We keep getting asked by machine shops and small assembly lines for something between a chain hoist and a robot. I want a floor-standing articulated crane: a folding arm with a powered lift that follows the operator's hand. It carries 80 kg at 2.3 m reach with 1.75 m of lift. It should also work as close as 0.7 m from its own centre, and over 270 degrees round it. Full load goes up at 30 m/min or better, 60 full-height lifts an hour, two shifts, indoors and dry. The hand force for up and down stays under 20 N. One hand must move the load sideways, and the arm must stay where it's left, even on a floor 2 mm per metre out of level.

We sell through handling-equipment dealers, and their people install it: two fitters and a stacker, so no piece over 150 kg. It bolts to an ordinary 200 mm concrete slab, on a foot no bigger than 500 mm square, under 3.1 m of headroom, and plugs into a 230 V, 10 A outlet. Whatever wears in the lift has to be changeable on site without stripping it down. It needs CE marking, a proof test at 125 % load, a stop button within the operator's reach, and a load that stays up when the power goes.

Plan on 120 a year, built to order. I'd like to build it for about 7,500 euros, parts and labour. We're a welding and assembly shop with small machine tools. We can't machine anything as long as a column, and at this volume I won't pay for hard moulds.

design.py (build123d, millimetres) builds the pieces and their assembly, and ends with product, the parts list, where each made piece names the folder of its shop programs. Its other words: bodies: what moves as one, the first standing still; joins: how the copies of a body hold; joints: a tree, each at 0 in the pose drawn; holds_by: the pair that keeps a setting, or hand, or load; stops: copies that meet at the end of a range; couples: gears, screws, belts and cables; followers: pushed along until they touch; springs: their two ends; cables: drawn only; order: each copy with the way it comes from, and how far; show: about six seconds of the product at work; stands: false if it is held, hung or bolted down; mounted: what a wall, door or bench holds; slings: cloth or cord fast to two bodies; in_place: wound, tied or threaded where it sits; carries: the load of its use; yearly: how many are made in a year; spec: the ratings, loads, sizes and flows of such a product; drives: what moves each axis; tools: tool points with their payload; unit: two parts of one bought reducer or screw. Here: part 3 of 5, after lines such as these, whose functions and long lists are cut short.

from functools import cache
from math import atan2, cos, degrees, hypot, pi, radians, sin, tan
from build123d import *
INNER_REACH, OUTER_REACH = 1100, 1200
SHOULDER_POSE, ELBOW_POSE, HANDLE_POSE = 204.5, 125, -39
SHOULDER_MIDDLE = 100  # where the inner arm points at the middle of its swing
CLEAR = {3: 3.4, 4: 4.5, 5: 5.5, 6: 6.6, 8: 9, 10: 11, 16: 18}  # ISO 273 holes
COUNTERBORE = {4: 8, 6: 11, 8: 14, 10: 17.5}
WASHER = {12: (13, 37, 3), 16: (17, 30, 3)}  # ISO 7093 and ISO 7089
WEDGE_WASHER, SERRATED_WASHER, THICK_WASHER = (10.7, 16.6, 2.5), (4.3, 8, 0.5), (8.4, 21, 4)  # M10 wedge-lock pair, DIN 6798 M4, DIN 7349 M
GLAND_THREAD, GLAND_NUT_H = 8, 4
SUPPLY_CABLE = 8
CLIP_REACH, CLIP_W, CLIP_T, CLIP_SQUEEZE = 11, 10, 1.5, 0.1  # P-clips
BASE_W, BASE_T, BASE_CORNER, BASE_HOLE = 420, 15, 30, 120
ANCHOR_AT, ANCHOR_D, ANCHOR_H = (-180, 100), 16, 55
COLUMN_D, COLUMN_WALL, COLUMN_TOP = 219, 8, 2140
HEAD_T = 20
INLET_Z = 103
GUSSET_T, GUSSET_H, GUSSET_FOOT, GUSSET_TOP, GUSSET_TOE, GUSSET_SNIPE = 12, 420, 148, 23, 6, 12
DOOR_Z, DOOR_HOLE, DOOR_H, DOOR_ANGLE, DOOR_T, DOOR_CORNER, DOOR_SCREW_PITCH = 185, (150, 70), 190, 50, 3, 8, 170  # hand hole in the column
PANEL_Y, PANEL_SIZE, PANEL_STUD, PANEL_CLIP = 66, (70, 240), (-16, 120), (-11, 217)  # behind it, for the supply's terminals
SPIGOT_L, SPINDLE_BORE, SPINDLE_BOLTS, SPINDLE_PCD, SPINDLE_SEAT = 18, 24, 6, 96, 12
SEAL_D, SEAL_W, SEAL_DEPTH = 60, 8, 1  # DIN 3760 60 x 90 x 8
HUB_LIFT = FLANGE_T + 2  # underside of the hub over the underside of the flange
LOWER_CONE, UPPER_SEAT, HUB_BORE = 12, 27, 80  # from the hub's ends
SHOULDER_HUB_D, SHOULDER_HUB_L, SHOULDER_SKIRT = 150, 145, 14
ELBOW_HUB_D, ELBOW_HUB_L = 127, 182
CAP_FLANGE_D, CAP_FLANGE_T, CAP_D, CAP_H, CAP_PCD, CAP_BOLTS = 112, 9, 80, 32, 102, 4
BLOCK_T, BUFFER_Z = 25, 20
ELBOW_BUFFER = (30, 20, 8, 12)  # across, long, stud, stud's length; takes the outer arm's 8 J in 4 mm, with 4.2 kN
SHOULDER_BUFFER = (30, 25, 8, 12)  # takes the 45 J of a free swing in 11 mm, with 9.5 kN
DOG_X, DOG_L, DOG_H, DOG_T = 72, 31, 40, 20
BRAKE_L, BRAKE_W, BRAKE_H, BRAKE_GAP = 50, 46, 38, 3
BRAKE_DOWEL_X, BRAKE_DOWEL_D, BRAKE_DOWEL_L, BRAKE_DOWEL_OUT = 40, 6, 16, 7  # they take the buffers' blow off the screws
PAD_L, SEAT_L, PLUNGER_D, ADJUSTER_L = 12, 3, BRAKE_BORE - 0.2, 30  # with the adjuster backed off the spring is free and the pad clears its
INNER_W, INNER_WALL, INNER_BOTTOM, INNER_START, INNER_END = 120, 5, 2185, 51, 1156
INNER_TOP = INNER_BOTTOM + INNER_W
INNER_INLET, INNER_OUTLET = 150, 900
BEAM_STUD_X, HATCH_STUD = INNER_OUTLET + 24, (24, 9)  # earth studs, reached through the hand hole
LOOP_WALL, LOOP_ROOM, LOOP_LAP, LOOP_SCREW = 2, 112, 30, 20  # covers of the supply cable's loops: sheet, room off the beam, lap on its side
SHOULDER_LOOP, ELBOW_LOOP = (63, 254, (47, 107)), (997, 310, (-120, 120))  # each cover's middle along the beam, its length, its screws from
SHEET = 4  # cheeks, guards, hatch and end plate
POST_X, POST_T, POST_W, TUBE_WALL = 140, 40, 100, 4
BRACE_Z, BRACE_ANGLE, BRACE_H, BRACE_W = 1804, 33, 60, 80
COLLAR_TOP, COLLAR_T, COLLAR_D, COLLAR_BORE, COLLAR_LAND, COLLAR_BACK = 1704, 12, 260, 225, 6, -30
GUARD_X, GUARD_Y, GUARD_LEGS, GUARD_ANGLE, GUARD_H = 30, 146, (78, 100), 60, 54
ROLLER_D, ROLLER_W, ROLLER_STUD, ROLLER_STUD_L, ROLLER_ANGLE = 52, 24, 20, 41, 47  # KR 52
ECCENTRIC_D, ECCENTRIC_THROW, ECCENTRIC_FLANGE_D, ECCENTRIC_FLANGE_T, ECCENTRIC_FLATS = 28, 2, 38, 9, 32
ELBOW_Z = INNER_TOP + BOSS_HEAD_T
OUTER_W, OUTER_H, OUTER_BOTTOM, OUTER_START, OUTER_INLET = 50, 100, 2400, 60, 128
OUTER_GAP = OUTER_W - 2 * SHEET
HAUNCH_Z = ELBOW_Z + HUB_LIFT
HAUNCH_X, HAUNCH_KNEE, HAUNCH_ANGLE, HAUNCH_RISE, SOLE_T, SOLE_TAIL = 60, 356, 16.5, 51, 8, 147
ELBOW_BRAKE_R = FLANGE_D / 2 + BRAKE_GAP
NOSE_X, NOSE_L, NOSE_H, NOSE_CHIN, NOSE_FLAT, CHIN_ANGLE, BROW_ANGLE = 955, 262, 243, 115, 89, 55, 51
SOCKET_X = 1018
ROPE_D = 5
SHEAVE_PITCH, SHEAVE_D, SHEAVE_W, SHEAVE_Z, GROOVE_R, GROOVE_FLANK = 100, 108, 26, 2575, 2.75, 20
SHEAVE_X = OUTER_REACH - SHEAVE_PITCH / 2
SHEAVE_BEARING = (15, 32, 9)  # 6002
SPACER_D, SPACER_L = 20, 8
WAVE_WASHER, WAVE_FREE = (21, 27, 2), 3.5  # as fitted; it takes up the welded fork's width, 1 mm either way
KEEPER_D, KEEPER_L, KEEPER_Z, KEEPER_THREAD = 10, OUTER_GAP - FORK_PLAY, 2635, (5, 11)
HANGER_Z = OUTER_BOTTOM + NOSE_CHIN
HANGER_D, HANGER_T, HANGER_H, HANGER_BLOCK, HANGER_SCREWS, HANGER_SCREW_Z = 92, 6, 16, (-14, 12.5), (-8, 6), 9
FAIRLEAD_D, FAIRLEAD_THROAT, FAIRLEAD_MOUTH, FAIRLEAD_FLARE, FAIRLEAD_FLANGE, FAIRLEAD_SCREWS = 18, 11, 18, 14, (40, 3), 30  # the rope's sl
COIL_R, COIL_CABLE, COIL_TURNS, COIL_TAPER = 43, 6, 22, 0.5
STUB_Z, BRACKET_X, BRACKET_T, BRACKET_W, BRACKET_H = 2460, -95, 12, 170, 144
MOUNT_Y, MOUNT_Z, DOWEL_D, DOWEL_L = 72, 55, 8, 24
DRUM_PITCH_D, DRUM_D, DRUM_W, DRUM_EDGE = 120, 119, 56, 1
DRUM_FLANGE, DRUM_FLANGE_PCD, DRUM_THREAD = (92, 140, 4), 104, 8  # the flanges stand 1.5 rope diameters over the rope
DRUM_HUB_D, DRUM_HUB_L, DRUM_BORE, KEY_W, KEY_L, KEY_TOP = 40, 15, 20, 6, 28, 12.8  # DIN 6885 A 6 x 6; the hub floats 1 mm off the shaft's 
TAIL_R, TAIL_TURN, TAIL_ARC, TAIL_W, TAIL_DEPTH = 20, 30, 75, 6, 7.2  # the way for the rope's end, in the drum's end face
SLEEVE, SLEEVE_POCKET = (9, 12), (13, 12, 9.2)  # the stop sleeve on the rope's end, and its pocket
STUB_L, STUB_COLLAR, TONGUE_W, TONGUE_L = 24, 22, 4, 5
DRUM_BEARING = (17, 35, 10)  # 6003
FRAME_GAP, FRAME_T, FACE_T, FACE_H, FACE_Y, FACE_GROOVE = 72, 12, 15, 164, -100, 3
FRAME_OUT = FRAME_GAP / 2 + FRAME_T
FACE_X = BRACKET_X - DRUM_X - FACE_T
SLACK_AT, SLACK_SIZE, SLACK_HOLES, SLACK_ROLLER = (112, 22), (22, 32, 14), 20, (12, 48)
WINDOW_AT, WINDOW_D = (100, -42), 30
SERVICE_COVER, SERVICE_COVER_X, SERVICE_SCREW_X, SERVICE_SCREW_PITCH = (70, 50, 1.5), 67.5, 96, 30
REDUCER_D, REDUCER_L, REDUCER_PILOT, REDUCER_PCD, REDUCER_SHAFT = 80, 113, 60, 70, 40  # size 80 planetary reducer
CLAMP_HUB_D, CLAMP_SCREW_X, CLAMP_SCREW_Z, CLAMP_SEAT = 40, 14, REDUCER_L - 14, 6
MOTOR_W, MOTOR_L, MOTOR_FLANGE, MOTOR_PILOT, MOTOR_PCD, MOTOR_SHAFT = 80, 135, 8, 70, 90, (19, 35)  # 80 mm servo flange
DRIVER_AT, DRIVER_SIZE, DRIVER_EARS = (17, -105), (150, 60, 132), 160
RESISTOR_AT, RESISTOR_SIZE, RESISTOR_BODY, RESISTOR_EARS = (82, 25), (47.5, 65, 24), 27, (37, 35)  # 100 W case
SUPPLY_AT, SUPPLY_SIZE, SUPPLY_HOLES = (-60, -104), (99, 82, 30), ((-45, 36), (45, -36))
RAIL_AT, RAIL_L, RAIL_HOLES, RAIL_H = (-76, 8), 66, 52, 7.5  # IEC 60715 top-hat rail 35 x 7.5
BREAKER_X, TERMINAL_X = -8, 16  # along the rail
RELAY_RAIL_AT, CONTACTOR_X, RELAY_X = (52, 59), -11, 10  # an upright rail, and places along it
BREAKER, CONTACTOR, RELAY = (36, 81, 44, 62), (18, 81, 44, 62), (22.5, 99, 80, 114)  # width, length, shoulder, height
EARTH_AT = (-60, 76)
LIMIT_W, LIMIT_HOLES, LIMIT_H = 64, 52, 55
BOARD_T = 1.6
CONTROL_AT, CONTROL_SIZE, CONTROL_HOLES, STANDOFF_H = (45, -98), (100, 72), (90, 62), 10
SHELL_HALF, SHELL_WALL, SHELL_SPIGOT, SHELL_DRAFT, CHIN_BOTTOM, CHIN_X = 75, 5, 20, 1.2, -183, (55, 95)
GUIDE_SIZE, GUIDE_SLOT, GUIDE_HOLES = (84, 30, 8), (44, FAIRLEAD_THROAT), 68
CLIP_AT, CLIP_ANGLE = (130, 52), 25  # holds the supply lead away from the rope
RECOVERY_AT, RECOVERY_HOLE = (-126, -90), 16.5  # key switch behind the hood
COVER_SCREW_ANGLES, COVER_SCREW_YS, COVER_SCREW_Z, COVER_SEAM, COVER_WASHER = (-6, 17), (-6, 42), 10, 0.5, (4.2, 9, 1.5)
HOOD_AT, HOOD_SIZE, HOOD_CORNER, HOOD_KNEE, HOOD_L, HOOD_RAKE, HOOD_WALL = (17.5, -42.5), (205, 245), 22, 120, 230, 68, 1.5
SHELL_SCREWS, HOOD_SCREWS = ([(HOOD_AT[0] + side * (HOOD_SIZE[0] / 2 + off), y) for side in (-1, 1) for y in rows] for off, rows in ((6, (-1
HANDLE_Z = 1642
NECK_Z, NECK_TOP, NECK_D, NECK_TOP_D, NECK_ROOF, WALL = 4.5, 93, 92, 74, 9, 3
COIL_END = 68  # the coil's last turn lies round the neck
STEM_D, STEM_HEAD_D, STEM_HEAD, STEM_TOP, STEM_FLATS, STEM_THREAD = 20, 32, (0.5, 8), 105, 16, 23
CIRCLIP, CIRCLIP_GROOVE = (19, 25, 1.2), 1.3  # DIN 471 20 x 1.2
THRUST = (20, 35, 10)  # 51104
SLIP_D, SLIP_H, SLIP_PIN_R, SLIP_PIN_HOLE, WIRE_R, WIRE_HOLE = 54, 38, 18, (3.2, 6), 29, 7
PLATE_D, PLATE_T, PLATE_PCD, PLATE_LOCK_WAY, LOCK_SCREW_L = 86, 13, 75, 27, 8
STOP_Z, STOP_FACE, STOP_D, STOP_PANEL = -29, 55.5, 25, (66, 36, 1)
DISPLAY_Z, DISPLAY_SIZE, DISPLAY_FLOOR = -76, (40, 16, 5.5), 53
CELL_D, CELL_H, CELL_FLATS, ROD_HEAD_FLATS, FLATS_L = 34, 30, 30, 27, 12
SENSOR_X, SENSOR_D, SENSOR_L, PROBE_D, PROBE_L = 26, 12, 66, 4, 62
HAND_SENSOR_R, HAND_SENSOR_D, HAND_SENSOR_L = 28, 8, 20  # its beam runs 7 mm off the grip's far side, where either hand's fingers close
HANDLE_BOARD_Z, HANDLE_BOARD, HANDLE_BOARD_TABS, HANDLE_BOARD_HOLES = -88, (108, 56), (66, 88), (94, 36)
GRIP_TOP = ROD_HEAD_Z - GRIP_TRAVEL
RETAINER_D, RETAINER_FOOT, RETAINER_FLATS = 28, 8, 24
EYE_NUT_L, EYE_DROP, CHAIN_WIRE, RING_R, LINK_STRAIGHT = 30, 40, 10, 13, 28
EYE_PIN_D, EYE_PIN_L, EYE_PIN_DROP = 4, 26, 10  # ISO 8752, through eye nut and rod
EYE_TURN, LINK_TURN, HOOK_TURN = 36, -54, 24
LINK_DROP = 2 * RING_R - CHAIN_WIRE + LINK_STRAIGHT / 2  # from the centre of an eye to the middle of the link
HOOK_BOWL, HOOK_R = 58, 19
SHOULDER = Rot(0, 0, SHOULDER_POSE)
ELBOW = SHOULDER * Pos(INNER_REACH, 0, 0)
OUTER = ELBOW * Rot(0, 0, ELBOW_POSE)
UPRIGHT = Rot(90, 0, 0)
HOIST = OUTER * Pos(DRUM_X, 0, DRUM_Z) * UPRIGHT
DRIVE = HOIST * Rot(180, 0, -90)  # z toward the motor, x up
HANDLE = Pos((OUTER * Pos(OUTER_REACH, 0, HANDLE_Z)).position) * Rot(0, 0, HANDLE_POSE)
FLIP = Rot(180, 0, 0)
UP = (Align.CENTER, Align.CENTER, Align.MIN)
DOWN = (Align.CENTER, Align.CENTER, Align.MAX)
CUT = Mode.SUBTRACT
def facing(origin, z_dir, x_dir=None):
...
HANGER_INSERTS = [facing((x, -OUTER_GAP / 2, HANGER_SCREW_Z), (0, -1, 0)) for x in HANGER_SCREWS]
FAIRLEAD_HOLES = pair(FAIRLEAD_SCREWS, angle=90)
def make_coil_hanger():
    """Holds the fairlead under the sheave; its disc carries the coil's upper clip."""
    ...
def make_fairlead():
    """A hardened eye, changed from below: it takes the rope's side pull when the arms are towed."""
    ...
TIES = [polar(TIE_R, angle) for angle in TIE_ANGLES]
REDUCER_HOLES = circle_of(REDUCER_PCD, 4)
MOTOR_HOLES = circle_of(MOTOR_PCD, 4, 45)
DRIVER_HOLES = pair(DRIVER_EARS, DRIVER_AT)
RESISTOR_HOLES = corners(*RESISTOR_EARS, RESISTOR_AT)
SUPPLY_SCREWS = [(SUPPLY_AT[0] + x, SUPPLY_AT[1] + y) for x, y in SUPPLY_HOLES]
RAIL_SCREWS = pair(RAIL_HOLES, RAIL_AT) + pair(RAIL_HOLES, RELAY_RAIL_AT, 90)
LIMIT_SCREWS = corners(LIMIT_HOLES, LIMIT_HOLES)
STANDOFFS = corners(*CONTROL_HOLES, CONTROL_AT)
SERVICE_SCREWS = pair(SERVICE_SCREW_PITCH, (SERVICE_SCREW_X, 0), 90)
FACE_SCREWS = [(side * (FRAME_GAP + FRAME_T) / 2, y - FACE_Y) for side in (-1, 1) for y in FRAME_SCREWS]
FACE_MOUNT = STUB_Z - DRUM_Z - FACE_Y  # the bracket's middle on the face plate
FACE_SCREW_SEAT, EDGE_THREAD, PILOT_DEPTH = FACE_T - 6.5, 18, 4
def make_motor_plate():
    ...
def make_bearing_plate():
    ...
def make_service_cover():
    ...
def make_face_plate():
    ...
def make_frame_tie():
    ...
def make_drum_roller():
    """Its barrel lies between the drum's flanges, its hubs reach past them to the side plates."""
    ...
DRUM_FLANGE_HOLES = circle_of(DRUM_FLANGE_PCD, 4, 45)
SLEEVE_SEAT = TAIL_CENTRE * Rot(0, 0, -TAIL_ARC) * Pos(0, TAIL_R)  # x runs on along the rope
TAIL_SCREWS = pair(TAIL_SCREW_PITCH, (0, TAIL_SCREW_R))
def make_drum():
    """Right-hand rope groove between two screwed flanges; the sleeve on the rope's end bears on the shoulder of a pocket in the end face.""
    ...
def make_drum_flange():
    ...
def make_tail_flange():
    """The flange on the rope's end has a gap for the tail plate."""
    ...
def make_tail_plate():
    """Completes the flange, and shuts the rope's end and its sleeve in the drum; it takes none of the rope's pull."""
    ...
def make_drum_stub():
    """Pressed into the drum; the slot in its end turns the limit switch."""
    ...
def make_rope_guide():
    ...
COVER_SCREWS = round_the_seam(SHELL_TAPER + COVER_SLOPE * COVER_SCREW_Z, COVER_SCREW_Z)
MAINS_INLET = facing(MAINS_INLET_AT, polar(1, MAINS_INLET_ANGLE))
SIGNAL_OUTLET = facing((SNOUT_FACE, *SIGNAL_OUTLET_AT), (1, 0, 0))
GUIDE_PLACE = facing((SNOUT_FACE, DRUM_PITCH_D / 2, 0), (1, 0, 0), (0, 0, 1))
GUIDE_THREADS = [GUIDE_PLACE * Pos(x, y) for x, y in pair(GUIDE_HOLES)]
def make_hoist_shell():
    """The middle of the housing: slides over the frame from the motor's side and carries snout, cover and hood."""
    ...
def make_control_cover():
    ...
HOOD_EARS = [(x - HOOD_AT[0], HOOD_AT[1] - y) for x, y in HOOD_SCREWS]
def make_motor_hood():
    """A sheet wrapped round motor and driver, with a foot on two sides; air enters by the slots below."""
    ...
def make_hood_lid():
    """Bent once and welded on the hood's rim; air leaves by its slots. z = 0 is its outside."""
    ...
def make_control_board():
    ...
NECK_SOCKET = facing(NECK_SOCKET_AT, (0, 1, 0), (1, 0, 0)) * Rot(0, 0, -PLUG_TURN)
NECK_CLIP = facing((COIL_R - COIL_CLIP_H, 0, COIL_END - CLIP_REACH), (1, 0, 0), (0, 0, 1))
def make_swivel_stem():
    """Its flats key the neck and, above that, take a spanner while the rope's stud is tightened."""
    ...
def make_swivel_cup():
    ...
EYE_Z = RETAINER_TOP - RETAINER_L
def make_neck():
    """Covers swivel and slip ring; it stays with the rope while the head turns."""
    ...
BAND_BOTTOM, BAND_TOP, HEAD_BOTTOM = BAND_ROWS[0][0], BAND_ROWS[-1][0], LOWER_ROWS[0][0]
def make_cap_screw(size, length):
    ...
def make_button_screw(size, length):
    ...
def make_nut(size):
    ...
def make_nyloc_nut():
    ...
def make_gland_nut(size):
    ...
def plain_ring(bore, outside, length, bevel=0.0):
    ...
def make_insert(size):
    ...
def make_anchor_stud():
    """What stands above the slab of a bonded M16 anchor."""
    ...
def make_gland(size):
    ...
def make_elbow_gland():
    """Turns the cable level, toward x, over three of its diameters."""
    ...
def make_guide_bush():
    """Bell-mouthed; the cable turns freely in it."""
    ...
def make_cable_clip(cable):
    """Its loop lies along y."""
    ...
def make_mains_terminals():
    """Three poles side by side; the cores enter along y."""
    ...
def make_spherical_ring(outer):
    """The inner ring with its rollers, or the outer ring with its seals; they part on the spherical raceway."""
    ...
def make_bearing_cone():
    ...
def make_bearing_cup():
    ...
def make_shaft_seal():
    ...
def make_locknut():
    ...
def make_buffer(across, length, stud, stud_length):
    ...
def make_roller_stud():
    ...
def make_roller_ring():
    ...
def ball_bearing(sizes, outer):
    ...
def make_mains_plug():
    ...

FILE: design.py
def make_signal_socket():
    """M12 panel socket with an M16 x 1.5 rear thread."""
    with BuildPart() as socket:
        revolve(half_section([(0, -GLAND_THREAD), (8, -GLAND_THREAD), (8, 0), (6, 0), (6, 14), (0, 14)], 0.4), Axis.Z)
        extrude(hexagon(19), 3)
    return socket.part


PLUG_SEAT, PLUG_AXIS, PLUG_TAIL, PLUG_L = 5, 27, 36, 36


def make_straight_plug():
    """Straight M12 plug; its lead leaves along z."""
    with BuildPart() as plug:
        revolve(half_section([(6, 0), (9, 0), (9, 13), (8, 13), (8, PLUG_L - 8), (5.5, PLUG_L), (0, PLUG_L), (0, 9), (6, 9)], 0.8), Axis.Z)
    return plug.part


def make_signal_plug():
    """Angled M12 plug; its lead leaves along x."""
    with BuildPart() as plug:
        revolve(half_section([(6, 0), (7.5, 0), (7.5, 13), (6.5, 13), (6.5, PLUG_AXIS + 7), (0, PLUG_AXIS + 7), (0, 9), (6, 9)], 0.8), Axis.Z)
        with Locations(facing((0, 0, PLUG_AXIS), (1, 0, 0))):
            Cone(6.2, 4.2, PLUG_TAIL, align=UP)
    return plug.part


COIL_DROP = HANGER_Z + COIL_START - HANDLE_Z - COIL_END
COIL_LEAD = (HANDLE_POSE - SHOULDER_POSE - ELBOW_POSE + 90) % 360 / 2  # level wire at each end, in degrees


def make_coiled_cable():
    """Left-hand coil, pulled open at the top by its own weight; it starts at z = 0, heading along x."""
    with BuildSketch(Plane.XZ) as wire:
        with Locations((COIL_R, 0)):
            Circle(COIL_CABLE / 2)
    with BuildPart() as lead:
        revolve(wire.sketch, Axis.Z, COIL_LEAD)
    turns, z = [], 0
    for k in range(COIL_TURNS):
        pitch = COIL_DROP / COIL_TURNS * (1 + COIL_TAPER * (1 - 2 * k / (COIL_TURNS - 1)))
        z -= pitch
        turns.append(Pos(0, 0, z) * Solid.sweep(wire.sketch.face(), Edge.make_helix(pitch, pitch, COIL_R, lefthand=True), is_frenet=True))
    with BuildPart() as coil, Locations(Rot(0, 0, COIL_LEAD - 90)):
        add((Rot(0, 0, -COIL_LEAD) * lead.solid()).fuse(*turns, Pos(0, 0, z) * lead.solid(), glue=True, tol=0.001))
    return coil.part


CLAMP_SCREW = facing((CLAMP_SCREW_X, CLAMP_SEAT, CLAMP_SCREW_Z), (0, 1, 0))


def make_reducer_case():
    adapter = REDUCER_L - 36
    with BuildPart() as case:
        revolve(half_section([(0, -3), (REDUCER_PILOT / 2 - 0.01, -3), (REDUCER_PILOT / 2 - 0.01, 0), (REDUCER_D / 2, 0), (REDUCER_D / 2, adapter), (0, adapter)]), Axis.Z)
        with BuildSketch(Plane.XY.offset(adapter)):
            RectangleRounded(MOTOR_W, MOTOR_W, 4)
        extrude(amount=REDUCER_L - adapter)
        revolve(half_section([
            (0, -3), (12.53, -3), (12.53, 15.95), (30.03, 15.95), (30.03, 56.05), (CLAMP_HUB_D / 2 + 0.03, 56.05), (CLAMP_HUB_D / 2 + 0.03, adapter), (24, adapter), (24, REDUCER_L - 4), (MOTOR_PILOT / 2, REDUCER_L - 4),
            (MOTOR_PILOT / 2, REDUCER_L), (0, REDUCER_L)], 0), Axis.Z, mode=CUT)
        with Locations(*REDUCER_HOLES):
            Cylinder(3, 12, align=UP, mode=CUT)
        with Locations(*[(x, y, REDUCER_L) for x, y in MOTOR_HOLES]):
            Hole(3, 15)
        with Locations(CLAMP_SCREW):
            Cylinder(COUNTERBORE[4] / 2, MOTOR_W / 2, align=UP, mode=CUT)  # for the key
    return case.part


KEY_Z, KEY_SEAT = -22, DRUM_BORE / 2 - 3.5
KEY_PLACE = facing((KEY_SEAT, 0, KEY_Z), (1, 0, 0), (0, 0, 1))


def make_key():
    with BuildPart() as key:
        with BuildSketch():
            SlotOverall(KEY_L, KEY_W)
        extrude(amount=KEY_W)
    return key.part


def make_reducer_output():
    with BuildPart() as shaft:
        revolve(half_section([(0, -REDUCER_SHAFT), (DRUM_BORE / 2, -REDUCER_SHAFT), (DRUM_BORE / 2, -4), (12.5, -4), (12.5, 16), (30, 16), (30, 56), (0, 56)]), Axis.Z)
        with Locations(KEY_PLACE):
            add(make_key(), mode=CUT)
    return shaft.part


def make_reducer_input():
    """The sun shaft, with the slit hub that grips the motor's shaft."""
    bottom, top, bore = REDUCER_L - MOTOR_SHAFT[1] - 1, REDUCER_L - 5, MOTOR_SHAFT[0] / 2
    with BuildPart() as sun:
        revolve(half_section([(0, 56.1), (CLAMP_HUB_D / 2, 56.1), (CLAMP_HUB_D / 2, top), (bore, top), (bore, bottom), (0, bottom)]), Axis.Z)
        with Locations((0, 0, bottom)):
            Box(CLAMP_HUB_D, 1.5, top - bottom, align=(Align.MIN, Align.CENTER, Align.MIN), mode=CUT)
        with Locations(CLAMP_SCREW):
            Cylinder(COUNTERBORE[4] / 2, CLAMP_HUB_D / 2, align=UP, mode=CUT)
            Cylinder(CLEAR[4] / 2, CLAMP_SEAT, align=DOWN, mode=CUT)
            Hole(4 / 2)
    return sun.part


MOTOR_LEADS = {"power": 30, "brake": 92, "encoder": 122}  # along the motor; their sockets face down


def make_motor_stator():
    """Case with windings, then the brake, then the encoder's cap."""
    with BuildPart() as motor:
        with BuildSketch():
            RectangleRounded(MOTOR_W, MOTOR_W, 4)
        extrude(amount=MOTOR_FLANGE)
        with BuildSketch():
            RectangleRounded(MOTOR_W, MOTOR_W, 4)
            with Locations(*corners(MOTOR_W, MOTOR_W)):
                RectangleRounded(30, 30, 6, mode=CUT)
        extrude(amount=MOTOR_L - 24)
        revolve(half_section([(0, -3), (MOTOR_PILOT / 2 - 0.01, -3), (MOTOR_PILOT / 2 - 0.01, 1), (36, 1), (36, MOTOR_L), (0, MOTOR_L)], 0.8), Axis.Z)
        with Locations(*[(-MOTOR_W / 2, 0, z) for z in MOTOR_LEADS.values()]):
            Box(20, 22, 16)
        revolve(half_section([
            (0, -3), (10.03, -3), (10.03, 13.95), (22.3, 13.95), (22.3, 74.05), (8.03, 74.05), (8.03, MOTOR_L - 8), (0, MOTOR_L - 8)], 0), Axis.Z, mode=CUT)
        with Locations(*MOTOR_HOLES):
            Cylinder(CLEAR[6] / 2, MOTOR_FLANGE, align=UP, mode=CUT)
    return motor.part


def make_motor_rotor():
    shaft, length = MOTOR_SHAFT[0] / 2, MOTOR_SHAFT[1]
    with BuildPart() as rotor:
        revolve(half_section([(0, -length), (shaft, -length), (shaft, -3), (10, -3), (10, 14), (22, 14), (22, 74), (8, 74), (8, MOTOR_L - 9), (0, MOTOR_L - 9)]), Axis.Z)
    return rotor.part


DRIVER_SOCKETS = {"mains": -60, "resistor": -36, "power": -12, "encoder": 20, "control": 52}


def make_servo_driver():
    length, width, height = DRIVER_SIZE
    with BuildPart() as driver:
        Box(DRIVER_EARS + 10, width, 3, align=UP)
        Box(length, width, height, align=UP)
        with Locations((0, width / 2, 12)), GridLocations(10, 0, 14, 1):
            Box(6, 30, height, align=UP, mode=CUT)  # between the fins
        with Locations(*[(x, -8, height) for x in DRIVER_SOCKETS.values()]):
            Box(20, 14, 10, align=UP)
        with Locations(*pair(DRIVER_EARS)):
            Hole(CLEAR[4] / 2)
    return driver.part


def make_braking_resistor():
    with BuildPart() as resistor:
        Box(*RESISTOR_SIZE[:2], 3, align=UP)
        Box(RESISTOR_BODY, *RESISTOR_SIZE[1:], align=UP)
        with Locations(*corners(*RESISTOR_EARS)):
            Hole(CLEAR[4] / 2)
    return resistor.part


def make_power_supply():
    length, width, height = SUPPLY_SIZE
    with BuildPart() as supply:
        Box(length, width, height, align=UP)
        with Locations((0, width / 2, height)):
            Box(length - 20, 28, height, mode=CUT)  # step with the terminals
        with Locations(*[(x, y, 1) for x, y in SUPPLY_HOLES]):
            Box(9, 10, height, align=UP, mode=CUT)  # corners with the base's screw holes
            Hole(CLEAR[3] / 2)
    return supply.part


def make_mounting_rail():
    with BuildPart() as rail:
        with BuildSketch(Plane.YZ):
            Polygon((0, 0), (13.5, 0), (13.5, RAIL_H - 1), (17.5, RAIL_H - 1), (17.5, RAIL_H), (12.5, RAIL_H), (12.5, 1), (0, 1), align=None)
            mirror(about=Plane.YZ)
        extrude(amount=RAIL_L / 2, both=True)
        with Locations(*pair(RAIL_HOLES)):
            Hole(CLEAR[4] / 2)
    return rail.part


def rail_device(width, length, shoulder, height):
    """Stands on the rail's flanges and catches under both."""
    with BuildPart() as device:
        with BuildSketch(Plane.YZ):
            Polygon((0, 0), (17.6, 0), (17.6, -1.05), (16.9, -1.05), (17.6, -4), (length / 2, -4), (length / 2, shoulder), (length / 4, shoulder), (length / 4, height), (0, height), align=None)
            mirror(about=Plane.YZ)
        extrude(amount=width / 2, both=True)
    return device.part


def make_earth_terminal():
    return rail_device(10, 48, 30, 38)


SLACK_REACH = (DRUM_PITCH_D - ROPE_D - SLACK_ROLLER[0]) / 2 - SLACK_AT[1]


def make_slack_switch():
    """The taut rope holds its wide roller down; the roller's axis lies at -y."""
    height = SLACK_SIZE[2]
    with BuildPart() as switch:
        Box(*SLACK_SIZE, align=UP)
        with Locations(*pair(SLACK_HOLES, angle=90)):
            Hole(CLEAR[4] / 2)
        with Locations((0, -SLACK_REACH, height)):
            Box(8, SLACK_REACH - SLACK_SIZE[1] / 2, 3, align=(Align.CENTER, Align.MIN, Align.MAX))
            Cylinder(SLACK_ROLLER[0] / 2, SLACK_ROLLER[1], align=UP)
    return switch.part


def make_limit_case():
    with BuildPart() as case:
        with BuildSketch():
            RectangleRounded(LIMIT_W, LIMIT_W, 5)
        extrude(amount=4)
        revolve(ring_section(0, LIMIT_W - 6, LIMIT_H, 3), Axis.Z)
        revolve(half_section([(0, 0), (14, 0), (14, 1), (4.03, 1), (4.03, 9.95), (10.03, 9.95), (10.03, 30.05), (0, 30.05)], 0), Axis.Z, mode=CUT)
        with Locations(*LIMIT_SCREWS):
            Hole(CLEAR[4] / 2)
    return case.part


def make_limit_shaft():
    with BuildPart() as shaft:
        revolve(half_section([(0, 0.2), (4, 0.2), (4, 10), (10, 10), (10, 30), (0, 30)], 0), Axis.Z)
        with Locations((0, 0, 1)):
            Box(6, TONGUE_W - 0.06, TONGUE_L + 0.5, align=DOWN)
    return shaft.part


def make_standoff():
    with BuildPart() as standoff:
        extrude(hexagon(5.5), STANDOFF_H)
        Cylinder(1.5, 6, align=DOWN)
        with Locations((0, 0, STANDOFF_H)):
            Hole(1.5, 7)
    return standoff.part


def make_ring_lug():
    with BuildPart() as lug:
        with BuildSketch():
            Circle(4.5)
            Rectangle(16, 4, align=(Align.MAX, Align.CENTER))
            Circle(2.15, mode=CUT)
        extrude(amount=1)
        with Locations(facing((-9, 0, 2.2), (-1, 0, 0))):
            Cylinder(2, 8, align=UP)
    return lug.part


TERMINAL_H = 42


def make_rope_terminal():
    with BuildPart() as terminal:
        revolve(half_section([(0, -20), (5, -20), (5, TERMINAL_H - 5), (4, TERMINAL_H), (0, TERMINAL_H)]), Axis.Z)
        extrude(hexagon(17), 7)
    return terminal.part


def make_circlip():
    with BuildPart() as clip:
        revolve(ring_section(*CIRCLIP, 0), Axis.Z)
        Box(3, CIRCLIP[1], CIRCLIP[2], align=(Align.CENTER, Align.MIN, Align.MIN), mode=CUT)
    return clip.part


def make_thrust_race():
    """Shaft washer with the balls and cage."""
    with BuildPart() as race:
        revolve(half_section([(THRUST[0] / 2, 0), (THRUST[1] / 2 - 0.5, 0), (THRUST[1] / 2 - 0.5, 6.97), (THRUST[0] / 2, 6.97)], 0.3), Axis.Z)
    return race.part


def make_thrust_seat():
    with BuildPart() as race:
        revolve(half_section([(THRUST[0] / 2 + 0.5, 7), (THRUST[1] / 2, 7), (THRUST[1] / 2, THRUST[2]), (THRUST[0] / 2 + 0.5, THRUST[2])], 0.3), Axis.Z)
    return race.part


CORE_SCREW = facing((0, -STEM_D / 2 - 8 + 0.015, SLIP_H + 3.6), (0, -1, 0))


def make_grommet(hole, bore, length):
    """A rubber sleeve whose flange lies on z = 0; without a bore it is a plug."""
    neck = hole / 2 + 0.04
    with BuildPart() as grommet:
        revolve(half_section([(bore / 2, -length), (neck, -length), (neck, 0), (neck + 1.5, 0), (neck + 1.5, 1.5), (bore / 2, 1.5)], 0.3), Axis.Z)
    return grommet.part


def make_slip_ring_core():
    with BuildPart() as core:
        revolve(half_section([(STEM_D / 2, 1), (15, 1), (15, SLIP_H + 0.1), (18, SLIP_H + 0.1), (18, SLIP_H + 7), (STEM_D / 2, SLIP_H + 7)], 0.3), Axis.Z)
        with Locations(CORE_SCREW):
            Cylinder(4 / 2, STEM_D / 2, align=DOWN, mode=CUT)
    return core.part


def make_slip_ring_case():
    with BuildPart() as case:
        revolve(ring_section(30.06, SLIP_D, SLIP_H, 0.5), Axis.Z)
        with Locations((SLIP_PIN_R, 0, 0)):
            Cylinder(1.5, 5, align=DOWN)
    return case.part


def make_load_cell():
    with BuildPart() as cell:
        revolve(half_section([(0, -CELL_H - 20), (6, -CELL_H - 20), (6, -CELL_H), (CELL_D / 2, -CELL_H), (CELL_D / 2, 0), (6, 0), (6, PLATE_T - 0.5), (0, PLATE_T - 0.5)], 0.8), Axis.Z)
        spanner_flats(CELL_FLATS, FLATS_L - CELL_H, FLATS_L)
    return cell.part


def make_slide_sensor():
    with BuildPart() as sensor:
        revolve(half_section([(PROBE_D / 2 + 0.04, -SENSOR_L), (SENSOR_D / 2, -SENSOR_L), (SENSOR_D / 2, 0), (3, 0), (3, 8), (0, 8), (0, -6), (PROBE_D / 2 + 0.04, -6)], 0.4), Axis.Z)
    return sensor.part


def make_slide_probe():
    """The sensor's own spring keeps its round tip on the grip's top, so that no side load reaches it."""
    with BuildPart() as probe:
        Cylinder(PROBE_D / 2, PROBE_L, align=UP)
        fillet(probe.edges().sort_by(Axis.Z)[0], 1.5)
    return probe.part


def make_hand_sensor():
    barrel = HAND_SENSOR_D / 2
    with BuildPart() as sensor:
        revolve(half_section([(0, -HAND_SENSOR_L), (barrel, -HAND_SENSOR_L), (barrel, 0), (barrel + 1.5, 0), (barrel + 1.5, 3), (0, 3)], 0.4), Axis.Z)
    return sensor.part


def make_stop_button():
    with BuildPart() as button:
        revolve(half_section([(0, -28), (7, -28), (7, -12), (8, -12), (8, 0), (10.5, 0), (10.5, 4), (7, 4), (7, 9), (STOP_D / 2, 9), (STOP_D / 2, 15), (9, 18), (0, 19)], 0.5), Axis.Z)
    return button.part


def make_recovery_switch():
    with BuildPart() as switch:
        revolve(half_section([(0, -28), (7, -28), (7, -12), (8, -12), (8, 0), (10, 0), (10, 4), (7, 4), (7, 10), (0, 10)], 0.5), Axis.Z)
        with Locations((0, 0, 10)):
            Box(7, 2, 8, align=DOWN, mode=CUT)
    return switch.part


def make_display():
    with BuildPart() as display:
        Box(*DISPLAY_SIZE, align=UP)
    return display.part


def make_eye_nut():
    with BuildPart() as eye:
        revolve(half_section([(0, -EYE_NUT_L), (RETAINER_D / 2 - 3, -EYE_NUT_L), (RETAINER_D / 2, 8 - EYE_NUT_L), (RETAINER_D / 2, 0), (0, 0)], 1), Axis.Z)
        with Locations(Pos(0, 0, -EYE_DROP) * UPRIGHT):
            Torus(RING_R, CHAIN_WIRE / 2)
        Hole(8, 22)
        with Locations(Pos(0, 0, -EYE_PIN_DROP) * UPRIGHT):
            Hole(EYE_PIN_D / 2)
    return eye.part


def make_chain_link():
    with BuildPart() as link:
        with BuildSketch(Plane.XZ, mode=Mode.PRIVATE) as loop:
            SlotCenterToCenter(LINK_STRAIGHT, 2 * RING_R, rotation=90)
        with BuildSketch():
            with Locations((RING_R, 0)):
                Circle(CHAIN_WIRE / 2)
        sweep(path=loop.sketch.face().outer_wire())
    return link.part


HOOK_TIP = (-HOOK_R + 2, 22 - HOOK_BOWL)
HOOK_STATIONS = (  # x, z, heading, depth, thickness
    (0, -RING_R, -90, 9, 9), (3, -24, -70, 15, 12), (12, -38, -60, 17, 13),
    *[(HOOK_R * cos(radians(a)), HOOK_R * sin(radians(a)) - HOOK_BOWL, a - 90, depth, 14) for a, depth in ((0, 19), (-45, 20), (-90, 18), (-135, 16))],
    (-HOOK_R, -HOOK_BOWL, -270, 13, 12), (-HOOK_R + 1, 11 - HOOK_BOWL, -272, 9, 9), (*HOOK_TIP, -265, 5, 6))


def make_hook():
    with BuildPart() as hook:
        for x, z, heading, depth, thickness in HOOK_STATIONS:
            along = polar(1, heading)
            with BuildSketch(Plane((x, 0, z), x_dir=(0, 1, 0), z_dir=(along[0], 0, along[1]))):
                RectangleRounded(thickness, depth, 0.45 * min(thickness, depth))
        loft()
        with Locations(UPRIGHT):
            Torus(RING_R, CHAIN_WIRE / 2)
    return hook.part


def make_hook_latch():
    with BuildPart() as latch:
        with BuildSketch(Plane.XZ):
            Polygon((-3, -21), (-1, -29), (HOOK_TIP[0] + 4, HOOK_TIP[1] - 9), (HOOK_TIP[0] + 2, HOOK_TIP[1] - 7), align=None)
        extrude(amount=3, both=True)
        add(make_hook(), mode=CUT)
    return latch.part


# ================================================================ places
FOOT = Pos(0, 0, BASE_T)

SHOULDER_PIVOT, ELBOW_PIVOT = Pos(0, 0, COLUMN_TOP), ELBOW * Pos(0, 0, ELBOW_Z)
SHOULDER_HUB, ELBOW_HUB = SHOULDER * Pos(0, 0, COLUMN_TOP + HUB_LIFT), OUTER * Pos(0, 0, HAUNCH_Z)
PIVOTS = ((SHOULDER_PIVOT, SHOULDER_HUB_L), (ELBOW_PIVOT, ELBOW_HUB_L))
LOCKNUTS = (SHOULDER_PIVOT * Pos(0, 0, SHOULDER_NUT_Z), ELBOW_PIVOT * Pos(0, 0, ELBOW_NUT_Z))
BEARINGS = (ELBOW_PIVOT * Pos(0, 0, HUB_LIFT + LOWER_CONE), LOCKNUTS[1] * FLIP)
CAPS = (SHOULDER_HUB * Pos(0, 0, SHOULDER_HUB_L), ELBOW_HUB * Pos(0, 0, ELBOW_HUB_L))
BRAKES = (SHOULDER * Pos(0, 0, COLLAR_TOP) * COLLAR_BRAKE, ELBOW_HUB * Pos(ELBOW_BRAKE_R, 0, 0) * FLIP)
STOP_BLOCKS = (SHOULDER_PIVOT * Rot(0, 0, SHOULDER_MIDDLE + 90) * Pos(0, BLOCK_R, BUFFER_Z), ELBOW * Rot(0, 0, 90) * Pos(0, ELBOW_BLOCK_R, INNER_TOP + BUFFER_Z))
SHOULDER_BUFFERS, BUFFERS = ([block * seat for seat in BLOCK_SEATS] for block in STOP_BLOCKS)
ROLLER_PLACES = [SHOULDER * Pos(x, y, COLLAR_TOP) for x, y in ROLLERS]
INLET_GLAND = facing((0, -COLUMN_D / 2, INLET_Z), (0, -1, 0))
SUPPLY_GLANDS = (CAPS[0] * Pos(0, 0, CAP_H), SHOULDER * Pos(INNER_INLET, 0, INNER_TOP))
HATCH = SHOULDER * Pos(INNER_OUTLET, 0, INNER_BOTTOM) * FLIP
LOOP_COVERS = (SHOULDER * Pos(SHOULDER_LOOP[0], 0, INNER_TOP), SHOULDER * Pos(ELBOW_LOOP[0], 0, INNER_BOTTOM) * FLIP)
LOOP_SCREWS = [place * facing((x, side * (INNER_W / 2 + LOOP_WALL), -LOOP_SCREW), (0, side, 0))
               for place, (_, _, screws) in zip(LOOP_COVERS, (SHOULDER_LOOP, ELBOW_LOOP)) for side in (-1, 1) for x in screws]
PANEL, DOOR = FOOT * facing((0, PANEL_Y, 0), (0, 1, 0), (-1, 0, 0)), FOOT * DOOR_PLACE
RISER_CLIP = PANEL * Pos(*PANEL_CLIP)
BONDS = (PANEL * Pos(*PANEL_STUD) * Rot(0, 0, -90), SHOULDER * Pos(BEAM_STUD_X, 0, INNER_TOP - INNER_WALL) * FLIP, HATCH * Pos(*HATCH_STUD) * FLIP * Rot(0, 0, -90))
GUIDE_BUSH = ELBOW * Pos(0, 0, INNER_TOP - BOSS_L) * FLIP
ELBOW_GLAND = CAPS[1] * Pos(0, 0, CAP_H) * Rot(0, 0, 130)
CLIP = HOIST * Pos(*CLIP_AT, -SHELL_HALF) * Rot(0, 0, CLIP_ANGLE) * FLIP
POWER_SOCKET, POWER_INLET = HATCH * Pos(0, 0, SHEET), HOIST * MAINS_INLET
SIGNAL_GLAND = OUTER * Pos(OUTER_INLET, 0, OUTER_BOTTOM + OUTER_H)
SOCKETS = (OUTER * Pos(SOCKET_X, 0, OUTER_BOTTOM) * FLIP, HANDLE * NECK_SOCKET, HOIST * SIGNAL_OUTLET)
SHEAVE = OUTER * Pos(SHEAVE_X, 0, SHEAVE_Z) * Rot(-90, 0, 0)
HANGER = OUTER * Pos(OUTER_REACH, 0, HANGER_Z)
FAIRLEAD = HANGER * Pos(0, 0, -HANGER_T)
KEEPER = OUTER * facing((SHEAVE_X, -OUTER_GAP / 2, KEEPER_Z), (0, 1, 0))
COIL_CLIPS = (HANGER * HANGER_CLIP, HANDLE * NECK_CLIP)
FACE = HOIST * facing((FACE_X, FACE_Y, 0), (1, 0, 0), (0, 0, -1))
BRACKET = FACE * Pos(0, FACE_MOUNT, FACE_T)
CONTROL_SIDE = HOIST * Pos(0, 0, FRAME_OUT)
MOTOR_SIDE = HOIST * Pos(0, 0, -FRAME_OUT)
REDUCER = DRIVE * Pos(0, 0, FRAME_OUT)
MOTOR = REDUCER * Pos(0, 0, REDUCER_L)
DRIVER = MOTOR_SIDE * Pos(*DRIVER_AT) * FLIP
RESISTOR = MOTOR_SIDE * Pos(*RESISTOR_AT) * FLIP
DRUM_ENDS = (DRIVE * Pos(0, 0, DRUM_W / 2), DRIVE * Pos(0, 0, -DRUM_W / 2 - DRUM_FLANGE[2]))
TAIL = DRIVE * Pos(0, 0, TAIL_DEPTH - (ROPE_D + DRUM_W) / 2)  # the plane of the rope's end
TIE_ENDS = [HOIST * facing((x, y, side * FRAME_OUT), (0, 0, side)) for side in (-1, 1) for x, y in TIES]
SLACK = HOIST * Pos(*SLACK_AT, FRAME_GAP / 2) * FLIP
RAIL, RELAY_RAIL = CONTROL_SIDE * Pos(*RAIL_AT), CONTROL_SIDE * Pos(*RELAY_RAIL_AT) * Rot(0, 0, 90)
EARTH_STUD = CONTROL_SIDE * Pos(*EARTH_AT) * Rot(0, 0, 90)
CONTROL = CONTROL_SIDE * Pos(*CONTROL_AT, STANDOFF_H)
COVER = HOIST * Pos(0, 0, SHELL_HALF)
HOOD = HOIST * Pos(*HOOD_AT, -SHELL_HALF) * FLIP
RECOVERY = HOIST * Pos(*RECOVERY_AT, -SHELL_HALF) * FLIP
GRIP = HANDLE * Pos(0, 0, GRIP_TOP)
HAND_SENSOR = HANDLE * Pos(0, HAND_SENSOR_R, HEAD_BOTTOM + HAND_SENSOR_L)
HANDLE_PCB = HANDLE * Pos(0, 0, HANDLE_BOARD_Z)
EYE = HANDLE * Pos(0, 0, EYE_Z)
EYE_PIN = EYE * Rot(0, 0, EYE_TURN) * Pos(0, 0, -EYE_PIN_DROP) * UPRIGHT
LINK = EYE * Pos(0, 0, -EYE_DROP - LINK_DROP + 0.05)
HOOK = LINK * Pos(0, 0, 0.3 - LINK_DROP) * Rot(0, 0, HOOK_TURN)
PLUG_ON_FLOOR = facing((330, -600, 18), (0.6, -0.8, 0))

if __name__ == "__main__":
    gusset, stop_block, cone, cup, strip = make_gusset(), make_stop_block(), make_bearing_cone(), make_bearing_cup(), make_nose_strip()
    guard, haunch, cap, brake_block, tie = make_roller_guard(), make_haunch_side(), make_pivot_cap(), make_brake_block(), make_frame_tie()
    roller, insert_m4, insert_m3 = make_drum_roller(), make_insert(4), make_insert(3)
    assembly = Compound(children=[
        Location() * make_base_plate(),  # Base plate-1
        FOOT * make_column_tube(),  # Column tube-1
        *[FOOT * Rot(0, 0, 45 + 90 * k) * Pos(COLUMN_D / 2, GUSSET_T / 2, 0) * UPRIGHT * gusset for k in range(4)],  # Gusset
        Pos(0, 0, COLUMN_TOP - HEAD_T) * make_head_plate(),  # Head plate-1
        PANEL * make_terminal_panel(),  # Terminal panel-1
        PANEL * Pos(*MAINS_BLOCK_AT) * make_mains_terminals(),  # Mains terminals-1
        *[PANEL * Pos(x, y, 3) * make_cap_screw(4, 8) for x, y in MAINS_BLOCK_HOLES],  # Terminal screw
        Pos(0, 0, DOOR_Z) * Rot(0, 0, 90 - DOOR_ANGLE / 2) * make_column_door(),  # Column door-1
        *[DOOR * Pos(x, y, DOOR_T) * make_button_screw(5, 12) for x, y in DOOR_HOLES],  # Door screw
        *[Pos(x, y, ANCHOR_H) * make_anchor_stud() for x, y in ANCHORS],  # Anchor stud
        *[FOOT * Pos(x, y) * plain_ring(*WASHER[ANCHOR_D]) for x, y in ANCHORS],  # Anchor washer
        *[FOOT * Pos(x, y, WASHER[ANCHOR_D][2]) * make_nut(ANCHOR_D) for x, y in ANCHORS],  # Anchor nut
        PLUG_ON_FLOOR * make_mains_plug(),  # Mains plug-1
        *[place * make_buffer(*ELBOW_BUFFER) for place in BUFFERS],  # Buffer
        *[place * stop_block for place in STOP_BLOCKS],  # Stop block
        *[place * make_buffer(*SHOULDER_BUFFER) for place in SHOULDER_BUFFERS],  # Shoulder buffer
        INLET_GLAND * make_gland(16),  # Inlet gland-1
        *[place * make_gland(16) for place in SUPPLY_GLANDS],  # Supply gland
        SIGNAL_GLAND * make_gland(12),  # Signal gland-1
        HATCH * make_hatch(),  # Hatch-1
        *[HATCH * Pos(x, y, SHEET) * plain_ring(*SERRATED_WASHER) for x, y in HATCH_HOLES],  # Hatch washer
        *[HATCH * Pos(x, y, SHEET + SERRATED_WASHER[2]) * make_cap_screw(4, 10) for x, y in HATCH_HOLES],  # Hatch screw
        POWER_SOCKET * make_signal_socket(),  # Power socket-1
        POWER_SOCKET * Pos(0, 0, PLUG_SEAT) * make_straight_plug(),  # Power plug-1
        LOOP_COVERS[0] * make_shoulder_cover(),  # Shoulder cover-1
        LOOP_COVERS[1] * make_elbow_cover(),  # Elbow cover-1
        *[place * plain_ring(*SERRATED_WASHER) for place in LOOP_SCREWS],  # Loop washer
        *[place * Pos(0, 0, SERRATED_WASHER[2]) * make_cap_screw(4, 8) for place in LOOP_SCREWS],  # Loop screw
        GUIDE_BUSH * make_guide_bush(),  # Guide bush-1
        ELBOW_GLAND * make_elbow_gland(),  # Elbow gland-1
        *[place * make_cable_clip(SUPPLY_CABLE) for place in (CLIP, RISER_CLIP)],  # Cable clip
        *[place * Pos(0, 0, CLIP_T) * make_cap_screw(4, 8) for place in (CLIP, RISER_CLIP)],  # Clip screw
        POWER_INLET * make_signal_socket(),  # Power inlet-1
        POWER_INLET * Pos(0, 0, PLUG_SEAT) * make_straight_plug(),  # Power coupler-1
        SHOULDER_PIVOT * make_shoulder_spindle(),  # Shoulder spindle-1
        ELBOW_PIVOT * make_elbow_spindle(),  # Elbow spindle-1
        *[pivot * Pos(x, y, SPINDLE_SEAT) * make_cap_screw(10, 30) for pivot, _ in PIVOTS for x, y in SPINDLE_HOLES],  # Spindle screw
        LOCKNUTS[0] * FLIP * make_spherical_ring(False),  # Shoulder bearing inner-1
        LOCKNUTS[0] * FLIP * make_spherical_ring(True),  # Shoulder bearing outer-1
        *[place * cone for place in BEARINGS],  # Bearing cone
        *[place * cup for place in BEARINGS],  # Bearing cup
        ELBOW_HUB * Pos(0, 0, SEAL_DEPTH) * make_shaft_seal(),  # Shaft seal-1
        *[place * make_locknut() for place in LOCKNUTS],  # Locknut
        *[place * cap for place in CAPS],  # Pivot cap
        *[place * Pos(x, y, CAP_FLANGE_T) * make_cap_screw(4, 16) for place in CAPS for x, y in CAP_HOLES],  # Cap screw
        *[place * make_ring_lug() for place in BONDS],  # Bonding lug
        *[place * Pos(0, 0, 1) * plain_ring(*SERRATED_WASHER) for place in BONDS],  # Bonding washer
        *[place * Pos(0, 0, 1 + SERRATED_WASHER[2]) * make_cap_screw(4, 6) for place in BONDS],  # Bonding screw
        *[place * brake_block for place in BRAKES],  # Brake block
        *[place * Pos(x, y, BRAKE_BOLT_SEAT) * make_cap_screw(8, 40) for place in BRAKES for x, y in BRAKE_HOLES],  # Brake screw
        *[place * Pos(x, y, -BRAKE_DOWEL_OUT) * plain_ring(0, BRAKE_DOWEL_D, BRAKE_DOWEL_L, 0.6) for place in BRAKES for x, y in BRAKE_DOWELS],  # Brake dowel
        *[place * BRAKE_LINE * Pos(0, 0, -BRAKE_GAP) * make_brake_pad() for place in BRAKES],  # Brake pad
        *[place * BRAKE_LINE * Pos(0, 0, PAD_L - BRAKE_GAP) * make_brake_spring() for place in BRAKES],  # Brake spring
        *[place * BRAKE_LINE * Pos(0, 0, SPRING_END) * make_spring_seat() for place in BRAKES],  # Spring seat
        *[place * BRAKE_LINE * Pos(0, 0, SPRING_END + SEAT_L + ADJUSTER_L) * make_cap_screw(8, ADJUSTER_L) for place in BRAKES],  # Brake adjuster
        *[place * BRAKE_LINE * Pos(0, 0, BRAKE_L) * make_nut(8) for place in BRAKES],  # Adjuster nut
        SHOULDER_HUB * make_shoulder_hub(),  # Shoulder hub-1
        SHOULDER * Pos(0, 0, INNER_BOTTOM + INNER_W / 2) * make_inner_beam(),  # Inner beam-1
        SHOULDER * facing((INNER_END, 0, INNER_BOTTOM + INNER_W / 2), (1, 0, 0), (0, 1, 0)) * make_end_plate(),  # End plate-1
        ELBOW * Pos(0, 0, INNER_TOP) * make_elbow_boss(),  # Elbow boss-1
        SHOULDER * Pos(POST_X, 0, COLLAR_TOP) * make_post(),  # Post-1
        SHOULDER * Pos(POST_X + POST_T / 2, 0, BRACE_Z) * UPRIGHT * Rot(0, 0, BRACE_ANGLE) * make_brace(),  # Brace-1
        SHOULDER * Pos(0, 0, COLLAR_TOP - COLLAR_T) * make_collar(),  # Collar-1
        *[SHOULDER * facing((GUARD_X, side * GUARD_Y, COLLAR_TOP + GUARD_H / 2), (0, -side, 0), (1, 0, 0)) * guard for side in (1, -1)],  # Roller guard
        SHOULDER * Pos(0, DOG_T / 2, INNER_BOTTOM) * UPRIGHT * make_stop_dog(),  # Stop dog-1
        *[place * make_roller_stud() for place in ROLLER_PLACES],  # Roller stud
        *[place * make_roller_ring() for place in ROLLER_PLACES],  # Roller ring
        *[SHOULDER * Pos(0, 0, COLLAR_TOP - COLLAR_T) * place * make_roller_eccentric() for place in ECCENTRICS],  # Roller eccentric
        *[place * Pos(0, 0, -COLLAR_T - ECCENTRIC_FLANGE_T) * FLIP * make_nut(ROLLER_STUD) for place in ROLLER_PLACES],  # Roller nut
        ELBOW_HUB * make_elbow_hub(),  # Elbow hub-1
        OUTER * Pos(0, 0, OUTER_BOTTOM + OUTER_H / 2) * make_outer_beam(),  # Outer beam-1
        *[OUTER * Pos(HAUNCH_X, y, HAUNCH_Z) * UPRIGHT * haunch for y in (-OUTER_GAP / 2, OUTER_W / 2)],  # Haunch side
        OUTER * Pos(HAUNCH_X, 0, HAUNCH_Z) * make_haunch_sole(),  # Haunch sole-1
        OUTER * Pos(NOSE_X, -OUTER_GAP / 2, OUTER_BOTTOM) * UPRIGHT * make_nose_cheek(),  # Nose cheek-1
        OUTER * Pos(NOSE_X, OUTER_W / 2, OUTER_BOTTOM) * UPRIGHT * make_far_cheek(),  # Far cheek-1
        OUTER * Pos(NOSE_X, 0, OUTER_BOTTOM) * make_nose_sole(),  # Nose sole-1
        OUTER * Pos(NOSE_X, 0, OUTER_BOTTOM + OUTER_H) * Rot(0, -BROW_ANGLE, 0) * FLIP * strip,  # Nose strip-1
        OUTER * Pos(NOSE_X + NOSE_L, 0, HANGER_Z) * Rot(0, -90, 0) * strip,  # Nose strip-2
        OUTER * Pos(0, 0, STUB_Z) * Rot(0, 0, 180) * make_hoist_stub(),  # Hoist stub-1
        BRACKET * make_hoist_bracket(),  # Hoist bracket-1
        SHEAVE * make_sheave(),  # Sheave-1
        *[SHEAVE * Pos(0, 0, z) * ball_bearing(SHEAVE_BEARING, True) for z in SHEAVE_SEATS],  # Sheave bearing outer
        *[SHEAVE * Pos(0, 0, z) * ball_bearing(SHEAVE_BEARING, False) for z in SHEAVE_SEATS],  # Sheave bearing inner
        SHEAVE * Pos(0, 0, -SPACER_L / 2) * make_sheave_spacer(),  # Sheave spacer-1
        SHEAVE * Pos(0, 0, -SHEAVE_SEATS[0]) * make_axle_sleeve(),  # Axle sleeve-1
        SHEAVE * Pos(0, 0, -OUTER_W / 2) * make_sheave_axle(),  # Sheave axle-1
        SHEAVE * Pos(0, 0, OUTER_W / 2) * plain_ring(*WAVE_WASHER),  # Wave washer-1
        SHEAVE * Pos(0, 0, OUTER_W / 2 + WAVE_WASHER[2]) * plain_ring(*WASHER[12]),  # Axle washer-1
        SHEAVE * Pos(0, 0, OUTER_W / 2 + WAVE_WASHER[2] + WASHER[12][2]) * make_nyloc_nut(),  # Axle nut-1
        KEEPER * make_rope_keeper(),  # Rope keeper-1
        KEEPER * Pos(0, 0, -SHEET) * FLIP * make_cap_screw(5, 12),  # Keeper screw-1
        HANGER * make_coil_hanger(),  # Coil hanger-1
        *[HANGER * place * insert_m4 for place in HANGER_INSERTS],  # Hanger insert
        *[FAIRLEAD * Pos(x, y) * FLIP * insert_m4 for x, y in FAIRLEAD_HOLES],  # Fairlead insert
        FAIRLEAD * make_fairlead(),  # Fairlead-1
        *[FAIRLEAD * Pos(x, y, -FAIRLEAD_FLANGE[1]) * FLIP * make_cap_screw(4, 10) for x, y in FAIRLEAD_HOLES],  # Fairlead screw
        *[HANGER * place * Pos(0, 0, SHEET) * make_cap_screw(4, 10) for place in HANGER_INSERTS],  # Hanger screw
        *[place * make_signal_socket() for place in SOCKETS],  # Signal socket
        SOCKETS[1] * Pos(0, 0, -WALL) * FLIP * make_gland_nut(16),  # Socket nut-1
        *[place * Pos(0, 0, PLUG_SEAT) * make_signal_plug() for place in SOCKETS[:2]],  # Signal plug
        SOCKETS[2] * Pos(0, 0, PLUG_SEAT) * make_straight_plug(),  # Hoist plug-1
        HANGER * Pos(0, 0, COIL_START) * make_coiled_cable(),  # Coiled cable-1
        *[place * insert_m4 for place in COIL_CLIPS],  # Coil insert
        *[place * make_cable_clip(COIL_CABLE) for place in COIL_CLIPS],  # Coil clip
        *[place * Pos(0, 0, CLIP_T) * make_cap_screw(4, 8) for place in COIL_CLIPS],  # Coil screw
        FACE * make_face_plate(),  # Face plate-1
        *[BRACKET * Pos(x, y, BRACKET_T) * make_cap_screw(8, 25) for x, y in MOUNT_HOLES],  # Mount screw
        *[BRACKET * Pos(x, y, -FACE_T + 1) * plain_ring(0, DOWEL_D, DOWEL_L, 0.8) for x, y in DOWEL_HOLES],  # Mount dowel
        *[FACE * Pos(x, y, FACE_SCREW_SEAT) * make_cap_screw(6, 20) for x, y in FACE_SCREWS],  # Face screw
        MOTOR_SIDE * make_motor_plate(),  # Motor plate-1
        HOIST * Pos(0, 0, FRAME_GAP / 2) * make_bearing_plate(),  # Bearing plate-1
        *[HOIST * facing((*WINDOW_AT, side * FRAME_OUT), (0, 0, side)) * make_grommet(WINDOW_D, WINDOW_D - 4, FRAME_T) for side in (-1, 1)],  # Window grommet
        CONTROL_SIDE * make_service_cover(),  # Service cover-1
        *[CONTROL_SIDE * Pos(x, y, SERVICE_COVER[2]) * make_cap_screw(4, 8) for x, y in SERVICE_SCREWS],  # Service screw
        *[HOIST * Pos(x, y, -FRAME_GAP / 2) * tie for x, y in TIES],  # Frame tie
        *[place * plain_ring(*THICK_WASHER) for place in TIE_ENDS],  # Tie washer
        *[place * Pos(0, 0, THICK_WASHER[2]) * make_cap_screw(8, 20) for place in TIE_ENDS],  # Tie screw
        *[HOIST * Pos(x, y) * roller for x, y in TIES],  # Drum roller
        SLACK * make_slack_switch(),  # Slack switch-1
        *[SLACK * Pos(x, y, SLACK_SIZE[2]) * make_cap_screw(4, 25) for x, y in pair(SLACK_HOLES, angle=90)],  # Slack screw
        REDUCER * make_reducer_case(),  # Reducer case-1
        REDUCER * make_reducer_output(),  # Reducer output-1
        REDUCER * make_reducer_input(),  # Reducer input-1
        *[REDUCER * Pos(x, y, -FRAME_T) * FLIP * make_cap_screw(6, 20) for x, y in REDUCER_HOLES],  # Reducer screw
        REDUCER * KEY_PLACE * make_key(),  # Drum key-1
        REDUCER * CLAMP_SCREW * make_cap_screw(4, 16),  # Clamp screw-1
        MOTOR * make_motor_stator(),  # Motor stator-1
        MOTOR * make_motor_rotor(),  # Motor rotor-1
        *[MOTOR * Pos(x, y, MOTOR_FLANGE) * make_cap_screw(6, 20) for x, y in MOTOR_HOLES],  # Motor screw
        DRIVE * make_drum(),  # Drum-1
        DRUM_ENDS[0] * make_drum_flange(),  # Drum flange-1
        DRUM_ENDS[1] * make_tail_flange(),  # Tail flange-1
        *[DRIVE * facing((x, y, side * (DRUM_W / 2 + DRUM_FLANGE[2])), (0, 0, side)) * make_button_screw(4, 10) for side in (1, -1) for x, y in DRUM_FLANGE_HOLES],  # Flange screw
        TAIL * SLEEVE_SEAT * Rot(0, 90, 0) * plain_ring(ROPE_D, *SLEEVE, 0.5),  # Rope sleeve-1
        DRUM_ENDS[1] * make_tail_plate(),  # Tail plate-1
        *[DRUM_ENDS[1] * Pos(x, y) * FLIP * make_button_screw(5, 12) for x, y in TAIL_SCREWS],  # Rope screw
        DRIVE * Pos(0, 0, -DRUM_W / 2) * FLIP * make_drum_stub(),  # Drum stub-1
        CONTROL_SIDE * Pos(0, 0, -DRUM_BEARING[2]) * ball_bearing(DRUM_BEARING, True),  # Drum bearing outer-1
        CONTROL_SIDE * Pos(0, 0, -DRUM_BEARING[2]) * ball_bearing(DRUM_BEARING, False),  # Drum bearing inner-1
        CONTROL_SIDE * make_limit_case(),  # Limit switch-1
        REDUCER * Pos(0, 0, -2 * FRAME_OUT) * FLIP * make_limit_shaft(),  # Limit shaft-1
        *[CONTROL_SIDE * Pos(x, y, 4) * make_cap_screw(4, 12) for x, y in LIMIT_SCREWS],  # Limit screw
        DRIVER * make_servo_driver(),  # Servo driver-1
        RESISTOR * make_braking_resistor(),  # Braking resistor-1
        *[MOTOR_SIDE * Pos(x, y, -3) * FLIP * make_cap_screw(4, 12) for x, y in DRIVER_HOLES + RESISTOR_HOLES],  # Driver screw
        CONTROL_SIDE * Pos(*SUPPLY_AT) * make_power_supply(),  # Power supply-1
        *[CONTROL_SIDE * Pos(x, y, 1) * make_cap_screw(3, 8) for x, y in SUPPLY_SCREWS],  # Supply screw
        *[place * make_mounting_rail() for place in (RAIL, RELAY_RAIL)],  # Mounting rail
        *[CONTROL_SIDE * Pos(x, y, 1) * make_button_screw(4, 10) for x, y in RAIL_SCREWS],  # Rail screw
        RAIL * Pos(BREAKER_X, 0, RAIL_H) * rail_device(*BREAKER),  # Circuit breaker-1
        RELAY_RAIL * Pos(CONTACTOR_X, 0, RAIL_H) * rail_device(*CONTACTOR),  # Contactor-1
        RELAY_RAIL * Pos(RELAY_X, 0, RAIL_H) * rail_device(*RELAY),  # Safety relay-1
        RAIL * Pos(TERMINAL_X, 0, RAIL_H) * make_earth_terminal(),  # Earth terminal-1
        EARTH_STUD * make_ring_lug(),  # Earth lug-1
        EARTH_STUD * Pos(0, 0, 1) * plain_ring(*SERRATED_WASHER),  # Earth washer-1
        EARTH_STUD * Pos(0, 0, 1 + SERRATED_WASHER[2]) * make_cap_screw(4, 10),  # Earth screw-1
        *[CONTROL_SIDE * Pos(x, y) * make_standoff() for x, y in STANDOFFS],  # Standoff
        CONTROL * make_control_board(),  # Control board-1
        *[CONTROL * Pos(x, y, BOARD_T) * make_cap_screw(3, 6) for x, y in corners(*CONTROL_HOLES)],  # Control board screw
        HOIST * make_hoist_shell(),  # Hoist shell-1
        RECOVERY * make_recovery_switch(),  # Recovery switch-1
        RECOVERY * Pos(0, 0, -SHELL_WALL) * FLIP * make_gland_nut(16),  # Switch nut-1
        HOIST * GUIDE_PLACE * make_rope_guide(),  # Rope guide-1
        *[HOIST * place * Pos(0, 0, GUIDE_SIZE[2]) * make_button_screw(4, 16) for place in GUIDE_THREADS],  # Guide screw
        COVER * make_control_cover(),  # Control cover-1

        *[COVER * place * plain_ring(*COVER_WASHER) for place in COVER_SCREWS],  # Cover washer
        *[COVER * place * Pos(0, 0, COVER_WASHER[2]) * make_button_screw(4, 12) for place in COVER_SCREWS],  # Cover screw
        HOOD * make_motor_hood(),  # Motor hood-1
        HOOD * Pos(-HOOD_SIZE[0] / 2, 0, HOOD_L) * FLIP * make_hood_lid(),  # Hood lid-1
        *[HOIST * Pos(x, y, -SHELL_HALF) * FLIP * make_cap_screw(5, 35) for x, y in SHELL_SCREWS],  # Shell screw
        *[HOOD * Pos(x, y, HOOD_WALL) * make_cap_screw(4, 8) for x, y in HOOD_EARS],  # Hood screw
        HANDLE * Pos(0, 0, STEM_TOP + WEDGE_WASHER[2]) * make_rope_terminal(),  # Rope terminal-1
        HANDLE * Pos(0, 0, STEM_TOP) * plain_ring(*WEDGE_WASHER),  # Neck washer-1
        HANDLE * Pos(0, 0, NECK_TOP) * make_circlip(),  # Neck circlip-1
        HANDLE * make_neck(),  # Neck-1
        HANDLE * make_swivel_stem(),  # Swivel stem-1
        HANDLE * Pos(0, 0, STEM_HEAD[1]) * make_thrust_race(),  # Thrust race-1
        HANDLE * Pos(0, 0, STEM_HEAD[1]) * make_thrust_seat(),  # Thrust seat-1
        HANDLE * make_swivel_cup(),  # Swivel cup-1
